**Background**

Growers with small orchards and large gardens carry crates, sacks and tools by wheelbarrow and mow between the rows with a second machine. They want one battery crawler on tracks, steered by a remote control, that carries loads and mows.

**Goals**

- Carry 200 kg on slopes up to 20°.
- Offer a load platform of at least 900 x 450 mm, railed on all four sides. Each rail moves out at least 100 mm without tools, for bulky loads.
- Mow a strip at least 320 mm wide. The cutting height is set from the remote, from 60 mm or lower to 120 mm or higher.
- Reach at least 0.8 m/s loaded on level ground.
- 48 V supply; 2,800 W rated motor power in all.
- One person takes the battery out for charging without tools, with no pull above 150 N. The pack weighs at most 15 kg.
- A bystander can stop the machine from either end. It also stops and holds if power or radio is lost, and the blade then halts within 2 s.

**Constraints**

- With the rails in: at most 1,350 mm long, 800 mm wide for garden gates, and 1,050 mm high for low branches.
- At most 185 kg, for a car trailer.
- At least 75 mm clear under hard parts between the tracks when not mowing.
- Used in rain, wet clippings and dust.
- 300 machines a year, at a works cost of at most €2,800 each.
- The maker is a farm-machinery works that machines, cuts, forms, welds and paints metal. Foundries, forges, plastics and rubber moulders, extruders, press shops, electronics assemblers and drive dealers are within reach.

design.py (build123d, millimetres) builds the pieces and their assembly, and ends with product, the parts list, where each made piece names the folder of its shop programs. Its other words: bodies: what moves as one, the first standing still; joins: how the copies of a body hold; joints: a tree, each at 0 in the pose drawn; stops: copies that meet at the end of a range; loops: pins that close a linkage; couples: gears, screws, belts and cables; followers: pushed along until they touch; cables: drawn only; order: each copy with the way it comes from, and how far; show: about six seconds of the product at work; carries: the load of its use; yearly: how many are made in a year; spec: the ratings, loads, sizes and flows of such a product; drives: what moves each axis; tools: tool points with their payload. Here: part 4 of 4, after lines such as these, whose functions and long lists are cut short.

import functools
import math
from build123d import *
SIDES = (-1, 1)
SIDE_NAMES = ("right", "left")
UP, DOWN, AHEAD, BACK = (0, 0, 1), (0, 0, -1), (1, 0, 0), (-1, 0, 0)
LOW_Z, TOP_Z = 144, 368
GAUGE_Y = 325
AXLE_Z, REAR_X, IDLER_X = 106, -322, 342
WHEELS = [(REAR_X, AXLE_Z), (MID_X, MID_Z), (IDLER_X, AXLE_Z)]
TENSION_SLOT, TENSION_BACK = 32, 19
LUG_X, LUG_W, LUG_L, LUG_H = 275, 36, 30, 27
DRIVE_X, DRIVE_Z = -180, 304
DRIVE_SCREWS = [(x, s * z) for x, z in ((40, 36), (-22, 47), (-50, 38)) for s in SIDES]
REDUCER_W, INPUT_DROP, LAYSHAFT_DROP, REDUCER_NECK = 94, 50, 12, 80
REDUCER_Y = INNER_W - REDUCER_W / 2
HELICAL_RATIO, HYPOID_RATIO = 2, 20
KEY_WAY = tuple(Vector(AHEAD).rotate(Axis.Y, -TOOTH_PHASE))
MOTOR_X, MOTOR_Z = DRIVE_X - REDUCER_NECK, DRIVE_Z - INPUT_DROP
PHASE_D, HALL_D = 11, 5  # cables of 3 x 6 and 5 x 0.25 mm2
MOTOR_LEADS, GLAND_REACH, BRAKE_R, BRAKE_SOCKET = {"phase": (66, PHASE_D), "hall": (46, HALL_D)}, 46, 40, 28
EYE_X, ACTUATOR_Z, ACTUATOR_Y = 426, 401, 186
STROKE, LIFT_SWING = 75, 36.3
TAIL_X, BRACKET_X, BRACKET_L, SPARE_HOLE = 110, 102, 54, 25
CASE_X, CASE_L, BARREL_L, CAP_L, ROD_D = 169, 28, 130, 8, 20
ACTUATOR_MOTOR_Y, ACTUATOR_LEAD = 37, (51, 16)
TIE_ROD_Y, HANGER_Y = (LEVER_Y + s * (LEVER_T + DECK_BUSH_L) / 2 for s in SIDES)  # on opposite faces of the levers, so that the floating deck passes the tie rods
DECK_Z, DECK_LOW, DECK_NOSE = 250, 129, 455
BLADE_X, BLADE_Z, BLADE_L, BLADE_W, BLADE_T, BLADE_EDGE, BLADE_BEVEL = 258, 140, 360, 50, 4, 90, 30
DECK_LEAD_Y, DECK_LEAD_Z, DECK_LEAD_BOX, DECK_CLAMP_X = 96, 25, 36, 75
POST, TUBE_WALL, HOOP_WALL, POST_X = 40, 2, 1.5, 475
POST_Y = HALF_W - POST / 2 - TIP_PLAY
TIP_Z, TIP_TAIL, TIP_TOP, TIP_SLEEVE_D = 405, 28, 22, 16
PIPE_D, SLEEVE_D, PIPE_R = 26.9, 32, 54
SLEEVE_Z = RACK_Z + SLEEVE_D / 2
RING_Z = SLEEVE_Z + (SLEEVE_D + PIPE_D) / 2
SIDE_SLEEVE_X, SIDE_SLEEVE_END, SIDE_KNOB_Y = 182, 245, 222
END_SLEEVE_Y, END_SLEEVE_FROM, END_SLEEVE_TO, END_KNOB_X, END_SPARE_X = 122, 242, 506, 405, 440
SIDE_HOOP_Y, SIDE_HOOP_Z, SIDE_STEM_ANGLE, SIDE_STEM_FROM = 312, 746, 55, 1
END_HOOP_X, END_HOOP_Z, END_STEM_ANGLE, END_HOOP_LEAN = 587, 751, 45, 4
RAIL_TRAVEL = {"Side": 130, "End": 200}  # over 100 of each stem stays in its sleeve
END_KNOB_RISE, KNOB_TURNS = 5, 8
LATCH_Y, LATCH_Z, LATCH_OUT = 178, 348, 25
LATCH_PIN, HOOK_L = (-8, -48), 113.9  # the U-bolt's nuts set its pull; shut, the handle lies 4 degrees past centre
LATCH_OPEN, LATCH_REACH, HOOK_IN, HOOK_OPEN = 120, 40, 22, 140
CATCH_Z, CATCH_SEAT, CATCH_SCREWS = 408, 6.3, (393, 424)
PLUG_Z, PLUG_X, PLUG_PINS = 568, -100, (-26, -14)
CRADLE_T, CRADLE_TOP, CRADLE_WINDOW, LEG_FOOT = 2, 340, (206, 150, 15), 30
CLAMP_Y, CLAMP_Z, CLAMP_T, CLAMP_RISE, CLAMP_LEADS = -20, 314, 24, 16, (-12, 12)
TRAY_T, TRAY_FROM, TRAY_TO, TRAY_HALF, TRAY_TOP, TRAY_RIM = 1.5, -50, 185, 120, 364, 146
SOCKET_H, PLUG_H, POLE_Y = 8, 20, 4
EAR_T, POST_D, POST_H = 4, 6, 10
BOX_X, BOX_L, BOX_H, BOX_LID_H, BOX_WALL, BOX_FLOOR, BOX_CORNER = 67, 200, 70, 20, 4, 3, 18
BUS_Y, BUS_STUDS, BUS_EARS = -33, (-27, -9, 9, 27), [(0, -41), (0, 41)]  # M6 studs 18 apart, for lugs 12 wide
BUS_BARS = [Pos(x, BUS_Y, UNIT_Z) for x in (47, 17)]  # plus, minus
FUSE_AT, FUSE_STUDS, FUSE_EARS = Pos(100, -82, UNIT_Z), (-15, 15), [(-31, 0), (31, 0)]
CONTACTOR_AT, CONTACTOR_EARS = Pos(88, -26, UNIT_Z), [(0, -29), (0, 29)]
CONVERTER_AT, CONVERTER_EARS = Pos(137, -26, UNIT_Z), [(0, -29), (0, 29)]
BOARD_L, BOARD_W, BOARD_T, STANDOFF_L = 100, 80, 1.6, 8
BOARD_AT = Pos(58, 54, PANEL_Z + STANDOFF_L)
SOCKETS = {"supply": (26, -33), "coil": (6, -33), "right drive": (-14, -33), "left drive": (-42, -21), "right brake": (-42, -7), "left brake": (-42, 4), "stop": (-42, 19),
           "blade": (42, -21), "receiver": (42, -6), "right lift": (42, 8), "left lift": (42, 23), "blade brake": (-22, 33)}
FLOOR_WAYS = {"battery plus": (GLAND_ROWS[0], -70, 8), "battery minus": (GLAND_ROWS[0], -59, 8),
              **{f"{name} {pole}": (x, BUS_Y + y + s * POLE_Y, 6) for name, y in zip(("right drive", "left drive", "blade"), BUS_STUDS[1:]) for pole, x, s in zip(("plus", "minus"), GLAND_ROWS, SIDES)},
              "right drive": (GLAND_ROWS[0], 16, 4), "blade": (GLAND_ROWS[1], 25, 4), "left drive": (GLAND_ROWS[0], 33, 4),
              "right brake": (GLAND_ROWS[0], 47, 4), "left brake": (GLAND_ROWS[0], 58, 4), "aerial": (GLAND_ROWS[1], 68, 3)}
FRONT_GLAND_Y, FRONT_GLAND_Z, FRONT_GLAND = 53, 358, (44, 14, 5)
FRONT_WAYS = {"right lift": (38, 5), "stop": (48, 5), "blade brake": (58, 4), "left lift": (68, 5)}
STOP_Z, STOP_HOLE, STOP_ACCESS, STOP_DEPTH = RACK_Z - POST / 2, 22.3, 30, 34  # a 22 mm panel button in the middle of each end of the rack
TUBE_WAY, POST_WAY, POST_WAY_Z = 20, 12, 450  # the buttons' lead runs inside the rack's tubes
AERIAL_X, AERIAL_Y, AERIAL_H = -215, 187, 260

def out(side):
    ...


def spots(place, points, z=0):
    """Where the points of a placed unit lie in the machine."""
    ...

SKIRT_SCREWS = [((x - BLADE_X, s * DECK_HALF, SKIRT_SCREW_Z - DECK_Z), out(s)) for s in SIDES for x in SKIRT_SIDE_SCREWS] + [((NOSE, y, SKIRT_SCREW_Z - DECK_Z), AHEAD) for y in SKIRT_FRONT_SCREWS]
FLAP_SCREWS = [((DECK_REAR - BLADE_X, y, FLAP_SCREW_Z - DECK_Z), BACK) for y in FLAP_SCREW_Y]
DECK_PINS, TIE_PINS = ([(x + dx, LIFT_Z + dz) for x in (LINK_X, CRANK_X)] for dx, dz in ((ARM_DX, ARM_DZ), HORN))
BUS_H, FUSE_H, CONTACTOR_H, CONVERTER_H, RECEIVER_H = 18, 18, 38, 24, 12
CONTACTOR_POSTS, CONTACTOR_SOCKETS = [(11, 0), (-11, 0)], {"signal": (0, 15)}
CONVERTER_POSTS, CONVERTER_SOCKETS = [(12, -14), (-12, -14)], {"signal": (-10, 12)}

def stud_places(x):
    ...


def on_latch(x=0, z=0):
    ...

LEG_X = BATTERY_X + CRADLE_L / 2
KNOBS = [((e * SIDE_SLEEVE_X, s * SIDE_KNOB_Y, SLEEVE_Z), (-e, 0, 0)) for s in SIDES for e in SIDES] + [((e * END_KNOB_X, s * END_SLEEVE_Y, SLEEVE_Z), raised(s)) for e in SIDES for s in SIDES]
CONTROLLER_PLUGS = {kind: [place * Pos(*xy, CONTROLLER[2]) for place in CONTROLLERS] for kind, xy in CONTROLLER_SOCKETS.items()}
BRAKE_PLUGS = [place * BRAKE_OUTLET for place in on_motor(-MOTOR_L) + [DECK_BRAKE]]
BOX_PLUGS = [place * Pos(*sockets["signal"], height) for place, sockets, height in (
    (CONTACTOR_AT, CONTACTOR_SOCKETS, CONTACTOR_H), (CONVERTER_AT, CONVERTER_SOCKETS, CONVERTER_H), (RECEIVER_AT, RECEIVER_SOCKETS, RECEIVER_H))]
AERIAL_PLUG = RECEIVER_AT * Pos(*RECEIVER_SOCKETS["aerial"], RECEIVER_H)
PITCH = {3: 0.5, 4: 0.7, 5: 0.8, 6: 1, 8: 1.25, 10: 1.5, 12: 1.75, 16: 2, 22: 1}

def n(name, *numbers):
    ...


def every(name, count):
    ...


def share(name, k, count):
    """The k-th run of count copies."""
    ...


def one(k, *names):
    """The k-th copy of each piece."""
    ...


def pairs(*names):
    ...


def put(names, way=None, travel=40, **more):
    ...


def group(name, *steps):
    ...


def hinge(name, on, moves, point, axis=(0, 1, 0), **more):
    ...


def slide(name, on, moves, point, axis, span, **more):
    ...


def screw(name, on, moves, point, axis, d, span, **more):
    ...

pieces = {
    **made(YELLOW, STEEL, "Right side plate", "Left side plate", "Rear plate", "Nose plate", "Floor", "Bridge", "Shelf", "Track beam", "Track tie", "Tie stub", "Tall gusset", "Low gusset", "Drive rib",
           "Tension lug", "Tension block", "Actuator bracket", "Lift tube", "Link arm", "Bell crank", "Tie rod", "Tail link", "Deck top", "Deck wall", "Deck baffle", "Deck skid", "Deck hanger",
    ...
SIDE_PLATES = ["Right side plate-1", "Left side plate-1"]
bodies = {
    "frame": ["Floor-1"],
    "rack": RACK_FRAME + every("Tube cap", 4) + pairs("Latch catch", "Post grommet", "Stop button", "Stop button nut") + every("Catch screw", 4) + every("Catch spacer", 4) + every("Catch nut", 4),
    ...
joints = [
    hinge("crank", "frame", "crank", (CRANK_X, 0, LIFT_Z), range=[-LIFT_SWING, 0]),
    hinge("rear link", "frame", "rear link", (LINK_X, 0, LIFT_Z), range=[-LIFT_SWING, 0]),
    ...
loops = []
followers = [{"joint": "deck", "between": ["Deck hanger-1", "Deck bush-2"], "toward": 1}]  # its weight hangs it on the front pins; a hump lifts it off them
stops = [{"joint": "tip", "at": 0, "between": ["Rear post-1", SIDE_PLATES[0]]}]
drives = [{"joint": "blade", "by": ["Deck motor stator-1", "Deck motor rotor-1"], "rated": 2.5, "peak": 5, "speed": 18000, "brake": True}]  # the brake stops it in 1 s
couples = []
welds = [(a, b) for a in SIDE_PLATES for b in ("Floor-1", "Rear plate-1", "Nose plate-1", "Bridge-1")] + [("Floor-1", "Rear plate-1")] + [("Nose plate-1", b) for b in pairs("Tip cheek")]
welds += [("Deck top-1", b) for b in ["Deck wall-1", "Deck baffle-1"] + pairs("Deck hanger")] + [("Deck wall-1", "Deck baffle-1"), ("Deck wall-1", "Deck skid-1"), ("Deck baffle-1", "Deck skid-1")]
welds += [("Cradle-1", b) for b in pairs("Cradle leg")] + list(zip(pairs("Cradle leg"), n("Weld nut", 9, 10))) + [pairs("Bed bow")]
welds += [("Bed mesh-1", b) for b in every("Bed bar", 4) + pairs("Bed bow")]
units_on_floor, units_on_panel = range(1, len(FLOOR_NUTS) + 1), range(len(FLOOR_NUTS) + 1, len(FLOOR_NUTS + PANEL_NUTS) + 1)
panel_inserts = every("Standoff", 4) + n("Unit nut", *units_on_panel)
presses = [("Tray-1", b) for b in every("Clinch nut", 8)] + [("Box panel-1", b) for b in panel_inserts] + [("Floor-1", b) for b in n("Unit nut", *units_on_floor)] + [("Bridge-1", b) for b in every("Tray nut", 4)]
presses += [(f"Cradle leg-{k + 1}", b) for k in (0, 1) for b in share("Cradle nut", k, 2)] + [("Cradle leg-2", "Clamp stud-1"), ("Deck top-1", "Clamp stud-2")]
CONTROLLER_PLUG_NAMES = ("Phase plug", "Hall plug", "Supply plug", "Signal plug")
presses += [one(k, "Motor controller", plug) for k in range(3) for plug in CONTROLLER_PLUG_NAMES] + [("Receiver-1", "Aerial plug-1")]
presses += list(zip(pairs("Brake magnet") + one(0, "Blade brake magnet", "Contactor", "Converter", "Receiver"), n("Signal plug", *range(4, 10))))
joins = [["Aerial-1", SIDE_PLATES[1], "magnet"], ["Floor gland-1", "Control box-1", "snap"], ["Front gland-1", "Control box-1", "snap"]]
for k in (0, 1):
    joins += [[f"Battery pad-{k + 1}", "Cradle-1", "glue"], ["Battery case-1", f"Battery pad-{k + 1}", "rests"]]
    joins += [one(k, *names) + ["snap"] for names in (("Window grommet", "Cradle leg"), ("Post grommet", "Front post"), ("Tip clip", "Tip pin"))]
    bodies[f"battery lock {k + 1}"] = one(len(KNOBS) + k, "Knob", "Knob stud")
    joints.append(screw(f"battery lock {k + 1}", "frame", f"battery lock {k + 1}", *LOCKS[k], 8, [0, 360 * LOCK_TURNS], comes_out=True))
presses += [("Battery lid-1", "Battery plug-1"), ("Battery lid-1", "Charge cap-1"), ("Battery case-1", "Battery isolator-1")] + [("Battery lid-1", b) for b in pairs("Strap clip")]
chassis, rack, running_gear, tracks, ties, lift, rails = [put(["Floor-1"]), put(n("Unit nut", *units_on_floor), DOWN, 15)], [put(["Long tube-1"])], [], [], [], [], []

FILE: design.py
for k, (s, side) in enumerate(zip(SIDES, SIDE_NAMES)):
    inward, plate, beam = out(-s), SIDE_PLATES[k], f"Track beam-{k + 1}"
    gussets, ribs = share("Tall gusset", k, 2) + share("Low gusset", k, 2), share("Drive rib", k, 2)
    welds += [(plate, b) for b in one(k, "Shelf", "Actuator bracket") + gussets + ribs] + [(beam, b) for b in one(k, "Shelf", "Tie stub") + ["Track tie-1"] + gussets + share("Tension lug", k, 2)]
    chassis += [put([plate], out(s), 60), put(one(k, "Shelf"), out(s)), put([beam], out(s)), put(one(k, "Tie stub"), DOWN, 90), put(gussets + ribs, UP, 130), put(one(k, "Actuator bracket"), UP)]
    chassis += [put([lug], out(s * leg)) for lug, leg in zip(share("Tension lug", k, 2), SIDES)]

    # Wheels, and the slide that tensions the track
    wheels = [f"End wheel-{2 * k + 1}", f"Middle wheel-{k + 1}", f"End wheel-{2 * k + 2}"]
    for j, (name, (x, z)) in enumerate(zip(("rear wheel", "middle wheel", "idler"), WHEELS)):
        i, name = 3 * k + j, f"{side} {name}"
        inner, outer, spacers, axle, clip = share("Wheel bearing inner", i, 2), share("Wheel bearing outer", i, 2), share("Axle spacer", i, 2), f"Axle-{i + 1}", f"Circlip-{i + 1}"
        washers, bolts = share("Axle washer", i, 2), share("Axle bolt", i, 2)
        bodies[name] = [wheels[j], clip] + outer
        presses += [(axle, ring) for ring in inner] + [(wheels[j], ring) for ring in outer]
        joins.append([clip, wheels[j], "snap"])
        running_gear += [
            group(name, put([wheels[j]]), put([inner[0], outer[0]], out(s), 70), put([axle], out(s), 90), put([inner[1], outer[1]], out(s), 50),
                  put([clip], out(s)), put(spacers[:1], inward), put(spacers[1:], out(s))),
            put([f"@{name}"], DOWN, 150)]
        bolting = [put([c], out(s * leg)) for m, leg in enumerate(SIDES) for c in (washers[m], bolts[m])]
        if x == IDLER_X:
            bodies[f"{side} tensioner"] = [axle] + inner + spacers + washers + bolts + share("Tension block", k, 2) + share("Tension stud", k, 2)
            turns = 360 * TENSION_BACK / PITCH[10]
            backed, adjusters = {}, []
            for m, leg in zip((2 * k, 2 * k + 1), ("inner", "outer")):
                block, stud, nut, lock = one(m, "Tension block", "Tension stud", "Tension nut", "Tension lock nut")
                adjuster = f"{side} {leg} tension nuts"
                bodies[adjuster], backed[adjuster] = [nut, lock], turns
                joints.append(screw(adjuster, f"{side} tensioner", adjuster, stud_places(LUG_X)[m].position, AHEAD, 10, [0, turns]))  # to the thread's end; the two nuts turn as one
                welds.append((block, stud))
                adjusters += [group(adjuster, put([block]), put([stud], BACK), put([lock], BACK, 80), put([nut], BACK, 80)), put([f"@{adjuster}"], AHEAD, 60)]
            joints.insert(0, slide(f"{side} tension", "frame", f"{side} tensioner", (x, s * GAUGE_Y, z), AHEAD, [-TENSION_BACK, 0], after=backed, holds_by=[f"Tension block-{2 * k + 2}", beam]))
            stops.append({"joint": f"{side} tension", "at": 0, "between": [wheels[j], f"Track-{k + 1}"]})  # the rest of the slot takes up a track that has stretched
            tracks += [put(one(k, "Track"), in_place="wound"), *adjusters, *bolting]  # the endless track goes on while the idler is still loose and rolled back
        else:
            running_gear += bolting
        joints.append(hinge(name, f"{side} tensioner" if x == IDLER_X else "frame", name, (x, s * GAUGE_Y, z)))
        couples.append({"follows": name, "drive": f"{side} drive", "between": [wheels[j], f"Sprocket-{k + 1}"], "belt": f"Track-{k + 1}"})

    # Traction drive
    bodies[f"{side} sprocket"] = one(k, "Sprocket", "Drive shaft", "Reducer key", "Sprocket key", "Sprocket washer", "Sprocket nut", "Drive bearing inner", "Drive spacer", "End washer", "End bolt", "Reducer wheel")
    bodies[f"{side} layshaft"], bodies[f"{side} rotor"] = one(k, "Reducer layshaft"), one(k, "Motor rotor", "Brake disc", "Reducer pinion")
    joints.append(hinge(f"{side} drive", "frame", f"{side} sprocket", (DRIVE_X, s * GAUGE_Y, DRIVE_Z)))
    joints += [hinge(f"{side} {name}", "frame", f"{side} {name}", (MOTOR_X, s * REDUCER_Y, DRIVE_Z - drop), AHEAD) for name, drop in (("layshaft", LAYSHAFT_DROP), ("rotor", INPUT_DROP))]
    couples += [{"follows": f"{side} layshaft", "drive": f"{side} drive", "ratio": s * HYPOID_RATIO, "between": one(k, "Reducer layshaft", "Reducer wheel"), "unit": True},
                {"follows": f"{side} rotor", "drive": f"{side} layshaft", "ratio": -HELICAL_RATIO, "between": one(k, "Reducer pinion", "Reducer layshaft"), "unit": True}]
    drives.append({"joint": f"{side} drive", "by": one(k, "Motor stator", "Motor rotor"), "rated": 110, "peak": 180, "speed": 450, "brake": True})
    welds.append(one(k, "Drive plate", "Bearing boss"))
    presses += [one(k, "Drive shaft", "Drive bearing inner"), one(k, "Drive shaft", "Reducer key"), one(k, "Drive shaft", "Sprocket key")]
    running_gear += [
        group(f"{side} gearmotor", put(one(k, "Reducer case", "Reducer wheel", "Reducer layshaft", "Reducer pinion")), put(one(k, "Motor stator", "Motor rotor", "Hall board", "Brake magnet", "Brake disc"), BACK), put(share("Motor screw", k, 4), BACK)),
        put([f"@{side} gearmotor"], path=[[0, -s * 60, 0], [0, 0, 200]]),
        group(f"{side} bearing housing", put(one(k, "Drive plate")), put(one(k, "Bearing boss"), out(s), 60)),
        put([f"@{side} bearing housing"], out(s)),
        group(f"{side} shaft", put(one(k, "Drive shaft")), put(one(k, "Drive bearing inner", "Drive bearing outer"), inward, 190), put(one(k, "Drive spacer"), inward, 190), put(one(k, "Reducer key", "Sprocket key"), KEY_WAY, 10)),
        put([f"@{side} shaft"], out(s), 200), put(share("Reducer screw", k, len(DRIVE_SCREWS)), out(s)),
        put(one(k, "End washer"), inward), put(one(k, "End bolt"), inward), put([f"Signal plug-{k + 4}"], inward, 20),
        put(one(k, "Sprocket"), out(s), 80), put(one(k, "Sprocket washer"), out(s)), put(one(k, "Sprocket nut"), out(s))]

    # Deck lift
    bodies[f"{side} actuator"] = one(k, "Actuator case", "Actuator cap", "Tail link", "Tail bolt", "Tail nut")
    bodies[f"{side} rod"] = one(k, "Actuator rod")
    joints += [hinge(f"{side} actuator", "frame", f"{side} actuator", (TAIL_X, s * ACTUATOR_Y, ACTUATOR_Z), range=[-2, 0]),
               slide(f"{side} lift", f"{side} actuator", f"{side} rod", (EYE_X, s * ACTUATOR_Y, ACTUATOR_Z), AHEAD, [-STROKE, 0])]
    bodies[f"{side} tie rod"] = one(k, "Tie rod")
    rear_pin, front_pin = ((x, s * TIE_ROD_Y, z) for x, z in TIE_PINS)
    joints.append(hinge(f"{side} tie rod", "crank", f"{side} tie rod", front_pin, range=[0, LIFT_SWING]))
    loops += [{"between": [f"{side} rod", "crank"], "at": [EYE_X, s * ACTUATOR_Y, ACTUATOR_Z], "axis": [0, 1, 0]}, {"between": [f"{side} tie rod", "rear link"], "at": list(rear_pin), "axis": [0, 1, 0]}]
    ties += [put(names, path=[[0, -s * 22, 0], [0, 0, 130]]) for names in (one(k, "Tie rod"), *[share(name, k + 2, 2) for name in ("Deck bush", "Deck pin washer", "Deck pin nut")])]
    drives.append({"joint": f"{side} lift", "by": one(k, "Actuator case", "Actuator rod"), "rated": 750, "peak": 1000, "speed": 8, "brake": True})  # the brake is its self-locking lead screw
    welds += [("Lift tube-1", f"Link arm-{k + 1}"), ("Lift tube-2", f"Bell crank-{k + 1}")]
    presses += list(zip(pairs("Lift tube"), share("Lift bush", k, 2))) + [one(k, "Actuator case", "Actuator cap")]
    lift += [group(f"{side} actuator", put(one(k, "Actuator case", "Actuator cap", "Actuator rod")), put(one(k, "Tail link"), BACK), put(one(k, "Tail bolt"), UP, 50), put(one(k, "Tail nut"), DOWN), put(one(k, "Rod bush", "Tail sleeve"), inward)),
             put([f"@{side} actuator"], UP, 60), put(one(k, "Bracket bolt"), out(s), 60), put(one(k, "Bracket nut"), inward, 15),
             put(one(k, "Rod washer"), out(s)), put(one(k, "Rod bolt"), out(s), 60), put(one(k, "Rod nut"), inward)]

    # Rack, its pivot and its latches
    posts = one(k, "Rear post", "Middle post", "Front post")
    welds += [(f"Long tube-{k + 1}", b) for b in pairs("Cross tube", "Side sleeve") + posts[1:2]] + [("Cross tube-1", posts[0]), ("Cross tube-2", posts[2]), one(k, "Front post", "Tip sleeve")]
    welds += [(a, b) for a in one(k, "Cross tube", "Bed bow") for b in share("End sleeve", k, 2)]
    welds += [(f"Bed bow-{k + 1}", b) for b in one(k, "Side sleeve") + share("Bed bar", k, 2)]
    welds += list(zip(pairs("Side sleeve"), share("Weld nut", k, 2))) + list(zip(share("End sleeve", k, 2), share("Weld nut", k + 2, 2)))
    presses += list(zip(pairs("Cross tube"), share("Tube cap", k, 2)))
    # With the rack up, the U-bolt swings in as far as the rear plate; with it down, it passes over the catch's lip while the handle is raised.
    bodies[f"{side} latch handle"], bodies[f"{side} latch hook"] = one(k, "Latch handle", "Latch grip"), one(k, "Latch hook")
    joints += [hinge(f"{side} latch", "frame", f"{side} latch handle", on_latch()[k].position, range=[0, LATCH_OPEN], after={f"{side} hook": HOOK_OPEN}, holds_by="hand"),
               hinge(f"{side} hook", f"{side} latch handle", f"{side} latch hook", on_latch(*LATCH_PIN)[k].position, out(-1), range=[-HOOK_IN, HOOK_OPEN], after={"tip": 20}, holds_by="hand")]

    # The rail on this side, and the one at the rear or the front
    for rail, kind, m, way in ((f"{side} rail", "Side", k, out(s)), (("rear rail", "front rail")[k], "End", k + 2, (s, 0, 0))):
        stems, studs, loosened = share(f"{kind} stem", k, 2), share("Knob stud", m, 2), {}
        stop_pins = share("Rail stop pin", m, 2)
        bodies[rail] = [f"{kind} hoop-{k + 1}"] + stems + stop_pins
        presses += list(zip(stems, stop_pins))
        welds += [(bodies[rail][0], b) for b in stems]
        slope = math.radians(SIDE_STEM_ANGLE if kind == "Side" else END_STEM_ANGLE)
        rails += [group(rail, put(bodies[rail][:1]), put(stems, Vector(way) * -math.cos(slope) + Vector(DOWN) * math.sin(slope))), put([f"@{rail}"], way, 330), put(stop_pins, DOWN, 60)]
        for i in (2 * m, 2 * m + 1):
            knob = f"knob {i + 1}"
            bodies[knob], loosened[knob] = one(i, "Knob", "Knob stud"), 720
            joints.append(screw(knob, "rack", knob, *KNOBS[i], 8, [0, 360 * KNOB_TURNS], comes_out=True))
            rails.append(put(bodies[knob], path=[list(Vector(KNOBS[i][1]) * 14), [0, s * 90, -60] if kind == "Side" else [0, 0, 260]]))
        joints.append(slide(rail, "rack", rail, (way[0] * END_SLEEVE_TO, way[1] * SIDE_SLEEVE_END, SLEEVE_Z), way, [0, RAIL_TRAVEL[kind]], after=loosened, holds_by=[studs[0], stems[0]]))
        stops.append({"joint": rail, "at": RAIL_TRAVEL[kind], "between": [stop_pins[0], "Side sleeve-1" if kind == "Side" else f"End sleeve-{2 * k + 1}"]})

chassis += [put(["Rear plate-1"], BACK, 50), put(["Nose plate-1"], AHEAD, 50), put(pairs("Tip cheek"), UP), put(["Track tie-1"], DOWN, 90),
            group("bridge", put(["Bridge-1"]), put(every("Tray nut", 4), DOWN, 35)), put(["@bridge"], DOWN, 170)]
rack += [put(["Cross tube-1"], BACK), put(["Long tube-2"], out(1)), put(["Cross tube-2"], AHEAD), put(pairs("Rear post", "Middle post", "Front post"), DOWN),
         *[put(one(k, "Tip sleeve"), out(-s), 50) for k, s in enumerate(SIDES)],
         put(pairs("Side sleeve") + every("End sleeve", 4), UP), *[put([f"Weld nut-{i + 1}"], way, 15) for i, (_, way) in enumerate(KNOBS)], put(every("Bed bar", 4), UP),
         put(["Bed bow-1"], BACK, 460), put(["Bed bow-2"], AHEAD, 460), put(["Bed mesh-1"], UP), *[put(share("Tube cap", k, 2), out(s)) for k, s in enumerate(SIDES)],
         put(n("Catch spacer", 2, 4), DOWN, 80), put(n("Catch spacer", 1, 3), DOWN, 50), put(pairs("Latch catch"), BACK), put(every("Catch screw", 4), BACK, 70), put(every("Catch nut", 4), AHEAD),
         put(pairs("Post grommet"), out(1), 10), *[put([f"{name}-{k + 1}"], (e * way, 0, 0), 50) for k, e in enumerate(SIDES) for name, way in (("Stop button", 1), ("Stop button nut", -1))]]


def on_each_side(*steps):
    """Steps of (piece, copies a side, 1 from outside or -1 from inside, travel)."""
    return [put(share(name, k, count), out(s * way), travel) for name, count, way, travel in steps for k, s in enumerate(SIDES)]


order = [
    *chassis,
    *[put(one(k, "Latch base", "Latch handle", "Latch grip", "Latch hook"), BACK) for k in (0, 1)], put(every("Latch screw", 8), BACK),
    *[put(share("Latch nut", k, 4), path=[[60, 0, 0], [0, -s * 70, 0], [0, 0, 120]]) for k, s in enumerate(SIDES)],
    *running_gear,
    *tracks,
    *[group(name, put([f"Lift tube-{j + 1}"]), *on_each_side((lever, 1, 1, 60)), *[put([f"Lift bush-{2 * k + j + 1}"], out(s)) for k, s in enumerate(SIDES)], put([f"Lift axle-{j + 1}"], out(1), 420))
      for j, (name, lever) in enumerate((("rear link", "Link arm"), ("crank", "Bell crank")))],
    group("blade", put(["Blade hub-1"]), put(["Blade-1"], DOWN), put(pairs("Blade bolt"), DOWN)),
    group("deck", put(["Deck top-1"]), put(["Clamp stud-2"], DOWN, 45), put(["Deck wall-1"], DOWN), put(["Deck baffle-1"], BACK), put(["Deck skid-1"], DOWN), put(pairs("Deck hanger"), UP),
          put(one(0, "Deck motor stator", "Deck motor rotor", "Blade brake magnet", "Blade brake disc"), UP, 120), put(every("Deck motor bolt", 4), DOWN),
          put(["Signal plug-6"], AHEAD, 20), put(["Deck clamp-1"], UP), put(["Clamp nut-2"], UP, 15), put(["Deck skirt-1"], DOWN, 110), put(["Deck flap-1"], BACK),
          *[put([f"{name}-{i + 1}"], [way * v for v in normal], 20) for i, (_, normal) in enumerate(SKIRT_SCREWS + FLAP_SCREWS) for name, way in (("Skirt washer", 1), ("Skirt screw", 1), ("Skirt nut", -1))],
          put(["@blade"], DOWN, 50), put(["Spindle washer-1"], DOWN), put(["Spindle bolt-1"], DOWN),
          put(["@rear link"], UP, 60), put(["@crank"], UP, 60), *on_each_side(("Deck bush", 2, 1, 20), ("Deck pin washer", 2, 1, 20), ("Deck pin bolt", 2, -1, 40), ("Deck pin nut", 2, 1, 20)),
          *[put(share("Deck pin bolt", k + 2, 2), out(s)) for k, s in enumerate(SIDES)]),
    put(["@deck"], path=[[0, 0, -85], [42, 0, 0], [0, 0, -260]]),  # up ahead of the track tie, then back over it
    *on_each_side(("Lift axle bolt", 2, 1, 40)),
    *ties,
    group("rear leg", put(["Cradle leg-1"]), put(share("Cradle nut", 0, 2), UP, 15), put(["Weld nut-9"], BACK, 15)),
    group("front leg", put(["Cradle leg-2"]), put(share("Cradle nut", 1, 2), UP, 15), put(["Weld nut-10"], AHEAD, 15), put(["Clamp stud-1"], BACK, 45)),
    group("cradle", put(["Cradle-1"]), put(["@rear leg"], BACK), put(["@front leg"], AHEAD), put(pairs("Battery pad"), UP, 100),
          put(["Window grommet-1"], BACK, 10), put(["Window grommet-2"], AHEAD, 10), put(["Lead clamp-1"], AHEAD), put(["Clamp nut-1"], AHEAD, 15)),
    put(["@cradle"], UP, 240), put(every("Cradle screw", 4), DOWN),
    put(every("Motor controller", 3), UP, 240), put(n("Unit screw", *units_on_floor), UP), put([c for plug in CONTROLLER_PLUG_NAMES for c in every(plug, 3)], UP, 20),
    group("panel", put(["Box panel-1"]), put(panel_inserts, DOWN, 15), put(pairs("Bus bar") + one(0, "Fuse holder", "Contactor", "Converter", "Receiver"), UP), put(n("Unit screw", *units_on_panel), UP)),
    group("box", put(["Control box-1"]), put(["Floor gland-1"], DOWN, 15), put(["Front gland-1"], AHEAD, 15), put(["@panel"], UP, 80), put(every("Panel screw", 4), UP),
          put(["Control board-1"], UP, 70), put(every("Board screw", 4), UP), put(n("Signal plug", 7, 8, 9) + ["Aerial plug-1"], UP, 20)),
    group("tray", put(["Tray-1"]), put(every("Clinch nut", 8), DOWN, 15)),
    put(["@tray"], UP, 130), put(every("Tray screw", 4), UP), put(["@box"], UP, 80), put(every("Box screw", 4), UP),
    put(["Box lid-1", "Box gasket-1"], UP), put(every("Box lid screw", 4), UP), put(["Hood-1"], UP, 120), put(every("Hood screw", 4), UP), put(["Aerial-1"], UP),
    *lift,
    group("battery", put(one(0, "Battery case", "Battery lid", "Battery cells", "Battery management board", "Battery strap", "Battery plug", "Battery isolator", "Charge cap") + pairs("Strap clip")),
          put(every("Lid screw", 4), UP, 70)),
    put(["@battery"], UP, 160), *[put(bodies[f"battery lock {k + 1}"], path=[[28 * e, 0, 0], [0, 0, 130]]) for k, e in enumerate(SIDES)],
    *on_each_side(("Tip plate", 1, 1, 30), ("Tip plate bolt", 2, -1, 30), ("Tip plate washer", 2, 1, 30), ("Tip plate nut", 2, 1, 30)),
    group("rack", *rack, *rails),
    put(["@rack"], UP, 280),
    *on_each_side(("Tip pin", 1, 1, 70), ("Tip washer", 1, -1, 20)), put(pairs("Tip clip"), BACK, 30),
]


def lead(d, *corners, finish="black rubber", ends_on="frame", last=1, free=()):
    """A cable through free points and then round corners, bent to a little over three diameters. Its end and its last corners lie on the body ends_on."""
    corners, radius = [Vector(p) for p in corners], 3.2 * d
    through = [(Vector(p), None) for p in free] + [(corners[0], corners[1] - corners[0])]
    for a, b, c in zip(corners, corners[1:], corners[2:]):
        come, go = (b - a).normalized(), (c - b).normalized()
        half = math.radians(come.get_angle(go)) / 2
        inside = (go - come).normalized() * radius * (1 / math.cos(half) - 1)
        through += [(b - come * radius * math.tan(half), come), (b + inside, come + go), (b + go * radius * math.tan(half), go)]
    through.append((corners[-1], corners[-1] - corners[-2]))
    through = [(ends_on if k >= len(through) - 1 - 3 * last else "frame", p, way) for k, (p, way) in enumerate(through)]
    through = [p for p, after in zip(through, through[1:] + [None]) if not after or (p[1] - after[1]).length > 2]
    return {"d": d, "finish": finish, "through": [[body, list(p), *([list(way.normalized())] if way else [])] for body, p, way in through]}


def post(place, xy, height):
    """The top of a unit's terminal post."""
    return Vector(spots(place, [xy], height + POST_H)[0])


def tail(plug, x=0, z=0):
    """Where a cable leaves its plug."""
    return (plug * Pos(x, 0, PLUG_H + z)).position


def level(point, z):
    return Vector(point.X, point.Y, z)


def flank(terminal, toward):
    """Where a ring lug leaves a post sideways."""
    lug = terminal - Vector(0, 0, 4)
    return lug + (level(Vector(toward), lug.Z) - lug).normalized() * POST_D / 2


def arch(d, a, b, z, **more):
    return lead(d, a, level(a, z), level(b, z), b, **more)


def through_floor(name, start, over, under, *onward, **more):
    """From a terminal in the box, upward to the height over or else sideways, then down through the floor's gland to the height under, and on."""
    x, y, d = FLOOR_WAYS[name]
    inside = [start, level(start, over), (x, y, over)] if over else [flank(start, (x, y)), (x, y, start.Z - 4)]
    return lead(d, *inside, (x, y, under), *onward, **more)


def through_front(name, over, *onward, **more):
    """From a socket of the board, out through the front wall's gland to the first of the points onward, of which x is given."""
    (y, d), start = FRONT_WAYS[name], socket[name]
    passing = [(BOARD_AT.position.X + BOARD_L / 2, y + 20, over)] if start.X < BOX_X else []
    return lead(d, start, level(start, over), *passing, (BOX_X + BOX_L / 2 - 14, y, FRONT_GLAND_Z), (onward[0], y, FRONT_GLAND_Z), *onward[1:], **more)


def down_to(end, z):
    return [level(end, z), end]


RED, GREY = "red rubber", "grey rubber"
plus, minus = ([post(bar, (0, y), BUS_H) for y in BUS_STUDS] for bar in BUS_BARS)
fuse_in, fuse_out = (post(FUSE_AT, (x, 0), FUSE_H) for x in FUSE_STUDS)
main_in, main_out = (post(CONTACTOR_AT, xy, CONTACTOR_H) for xy in CONTACTOR_POSTS)
converter_plus, converter_minus = (post(CONVERTER_AT, xy, CONVERTER_H) for xy in CONVERTER_POSTS)
coil, converter_out, receiver_out = (tail(plug) for plug in BOX_PLUGS)
socket = {name: Vector(spots(BOARD_AT, [xy], BOARD_T)[0]) for name, xy in SOCKETS.items()}
clamped = [(LEG_X + CRADLE_T + CLAMP_RISE, CLAMP_Y + y) for y in CLAMP_LEADS]
battery_plus, battery_minus = (FLOOR_WAYS[f"battery {pole}"][:2] for pole in ("plus", "minus"))
stop_side = -math.sqrt(11 ** 2 - 5 ** 2)

# Supply rails
#   48 V, 70 A rated and 120 A peak: battery (own isolator and protection) > 80 A fuse > contactor > plus bar > three controllers, and back by the minus bar.
#     Battery leads are 16 mm2, controller leads and phases 6 mm2.
#   24 V, 5 A: the converter, fed from the fused side of the contactor > control board.
#   24 V safe, 4.6 A: the same through both stop buttons in series; it alone feeds the contactor's coil, the three brakes and both actuator bridges.
#   5 V, 0.1 A: the board's regulator > processor, tilt sensor and receiver.
# Loads
#   Traction and blade motors: a controller each, by a three-core phase cable and a Hall cable; throttle, direction and enable come from the board by a signal cable.
#     The blade has an enable of its own, which also lifts its brake.
#   Brakes (0.45 A each) and the contactor's coil (0.2 A): low-side switches on the board, by two-core leads. Without current the brakes close and the contactor opens.
#   Actuators (1.5 A each, limit switches inside): an H-bridge each on the board, by two-core leads.
#   Receiver: three-core lead to the board, and a coaxial lead to the aerial. Stop buttons: two-core leads inside the rack's tubes, which twist at its pivot.
#   Tilt sensor: on the board. Over 10 degrees the speed is held to 0.3 m/s and the ramps are halved; over 25 the blade stops.
# Board, fuse, contactor and bars are in the sealed box; every lead leaves it through a gland, and outside it ends in a sealed keyed plug or in its unit's own gland.
cables = [
    lead(8, (*clamped[0], 345), (*clamped[0], 277), (*battery_plus, 277), (*battery_plus, fuse_in.Z - 4), flank(fuse_in, battery_plus),
         free=[(PLUG_X, PLUG_PINS[0], PLUG_Z), (-76, -26, 554), (-63, -26, 515), (-66, -28, 478), (-86, -30, 432), (-102, -32, 392)]),
    lead(8, (*clamped[1], 335), (*clamped[1], 277), (*battery_minus, 277), (*battery_minus, minus[0].Z - 4), flank(minus[0], battery_minus),
         free=[(PLUG_X, PLUG_PINS[1], PLUG_Z), (-74, -14, 554), (-58, -14, 515), (-57, -13, 478), (-68, -12, 432), (-90, -10, 385)]),
    arch(7, fuse_out, main_in, 393.5, finish=RED),
    arch(7, main_out, plus[0], 393.5, finish=RED),
    lead(3, flank(fuse_out, level(Vector(converter_plus.X, fuse_out.Y), 0)), (converter_plus.X, fuse_out.Y, fuse_out.Z - 4), (converter_plus.X, -62, converter_plus.Z - 4), flank(converter_plus, (converter_plus.X, -62)), finish=RED),
    lead(3, minus[0], level(minus[0], 364), (50, -72, 364), (100, -60, 367), *down_to(converter_minus, 367)),
    arch(5, converter_out, socket["supply"], 384),
    arch(4, coil, socket["coil"], 394),
    arch(3, receiver_out, socket["receiver"], 366),
    through_floor("aerial", tail(AERIAL_PLUG), 393, 295, (-100, 120, 295), (-100, 120, TOP_Z + 4), (-130, AERIAL_Y, TOP_Z + 4), (AERIAL_X + 14, AERIAL_Y, TOP_Z + 4)),
    through_front("stop", FRONT_GLAND_Z, 208, (208, -60, FRONT_GLAND_Z), (425, -130, FRONT_GLAND_Z), (POST_X, -130, TIP_Z), (POST_X, -130, POST_WAY_Z), (POST_X, -POST_Y, POST_WAY_Z),
                  (POST_X, -POST_Y, STOP_Z - 5), (POST_X, stop_side, STOP_Z - 5), ends_on="rack", last=3),
    lead(5, *[(x, y, STOP_Z + 5) for x, y in ((POST_X, stop_side), (POST_X, -POST_Y), (-POST_X, -POST_Y), (-POST_X, stop_side))], ends_on="rack", last=3),
    through_front("blade brake", 370, 350, tail(BRAKE_PLUGS[2], z=32), tail(BRAKE_PLUGS[2]), ends_on="deck"),
]
# Each controller: its name, and the heights of its supply leads and of its signal lead, in the box and on the way back
for k, (name, supply_z, signal_over, signal_z) in enumerate((("right drive", 243, 346, 259), ("left drive", 234.5, 346, 251), ("blade", 226, 358, 220))):
    ends = sorted((tail(CONTROLLER_PLUGS["supply"][k], s * POLE_Y) for s in SIDES), key=lambda p: p.Y)
    cables += [through_floor(f"{name} plus", plus[k + 1], 371, supply_z, *down_to(ends[0], supply_z), finish=RED),
               through_floor(f"{name} minus", minus[k + 1], None, supply_z, *down_to(ends[1], supply_z)),
               through_floor(name, socket[name], signal_over, signal_z, *down_to(tail(CONTROLLER_PLUGS["signal"][k]), signal_z), finish=GREY)]
# The blade motor's cables hang in a loop behind the deck
for kind, y, height, window_y in (("hall", DECK_LEAD_Y + CLAMP_LEADS[0], 226, 36), ("phase", DECK_LEAD_Y + CLAMP_LEADS[1], 244, 54)):
    end, held = tail(CONTROLLER_PLUGS[kind][2]), DECK_Z + CLAMP_T / 2
    cables.append(lead(MOTOR_LEADS[kind][1], end, level(end, height), (-112, window_y, height), (-45, y, 190), (20, y, held), (170, y, held), (210, y, DECK_Z + DECK_LEAD_Z),
                       (BLADE_X - DECK_LEAD_BOX / 2, y, DECK_Z + DECK_LEAD_Z), ends_on="deck", last=3))
for k, (s, side) in enumerate(zip(SIDES, SIDE_NAMES)):
    phase, hall = (Vector(MOTOR_X - back, s * (REDUCER_Y - GLAND_REACH), MOTOR_Z) for back, _ in MOTOR_LEADS.values())
    ends = {kind: tail(CONTROLLER_PLUGS[kind][k]) for kind in MOTOR_LEADS}
    cables += [lead(PHASE_D, phase, phase - Vector(0, s * 20, 0), *down_to(ends["phase"], MOTOR_Z)) if k else lead(PHASE_D, phase, *down_to(ends["phase"], MOTOR_Z)),
               lead(HALL_D, hall, hall - Vector(0, s * 14, 0), (hall.X, s * 70, 226), *down_to(ends["hall"], 226))]
    plug = BRAKE_PLUGS[k]
    cables.append(through_floor(f"{side} brake", socket[f"{side} brake"], 346, 205 - 11 * k, (-100, s * 68, 194), (tail(plug).X, s * 68, 194), level(Vector(tail(plug).X, s * 68), MOTOR_Z), tail(plug)))
    lane = s * (TRAY_HALF + 5.5)
    inlet = Vector(CASE_X + CASE_L, s * (ACTUATOR_Y - ACTUATOR_LEAD[0]), ACTUATOR_Z + s * ACTUATOR_LEAD[1])
    cables.append(through_front(f"{side} lift", FRONT_GLAND_Z, 192, (196, s * 100, 342), (228, lane, 342), (228, lane, inlet.Z), inlet, ends_on=f"{side} actuator"))


def latched(handle, hook):
    return {f"{side} {name}": angle for side in SIDE_NAMES for name, angle in (("latch", handle), ("hook", hook))}


def hook_on_catch(handle):
    """The U-bolt's angle at which its bar lies against the catch."""
    pin = Vector(LATCH_PIN[0], 0, LATCH_PIN[1]).rotate(Axis.Y, handle)
    return handle - math.degrees(math.asin((LATCH_OUT - CATCH_SEAT - pin.X) / HOOK_L))


product = {
    "name": "Tracked remote-controlled mower and transporter",
    "yearly": 300,
    "pieces": pieces,
    "bodies": bodies,
    "joins": [[*pair, "weld"] for pair in welds] + [[*pair, "press"] for pair in presses] + joins,  # MIG fillets; the studs are drawn-arc welded
    "joints": joints,
    "stops": stops,
    "loops": loops,
    "followers": followers,
    "couples": couples,
    "drives": drives,
    "tools": [{"on": "Bed bar-2", "at": [0, 0, RING_Z + PIPE_D / 2], "payload_kg": 200}],
    "carries": [{"on": every("Bed bar", 4), "newtons": 2000}],  # only with the rack down and latched
    "cables": cables,
    "order": order,
    "show": [{"move": {"tip": 65}, "seconds": 0.9}, {"move": {"tip": 0}, "seconds": 0.8},
             {"move": latched(LATCH_REACH, LATCH_REACH), "seconds": 0.3}, {"move": latched(LATCH_REACH, hook_on_catch(LATCH_REACH)), "seconds": 0.2}, {"move": latched(0, hook_on_catch(0)), "seconds": 0.3},
             {"move": {"right lift": -STROKE, "left lift": -STROKE}, "seconds": 0.9},
             {"move": {"right drive": 360, "left drive": 360, "blade": -2160}, "seconds": 1.8, "steady": True},
             {"move": {"right lift": 0, "left lift": 0, "right drive": 540, "left drive": 180}, "seconds": 1}],
    "spec": {"size": [1200, 790, 925], "grams": 172000, "volts": 48, "watts": 2800},
}
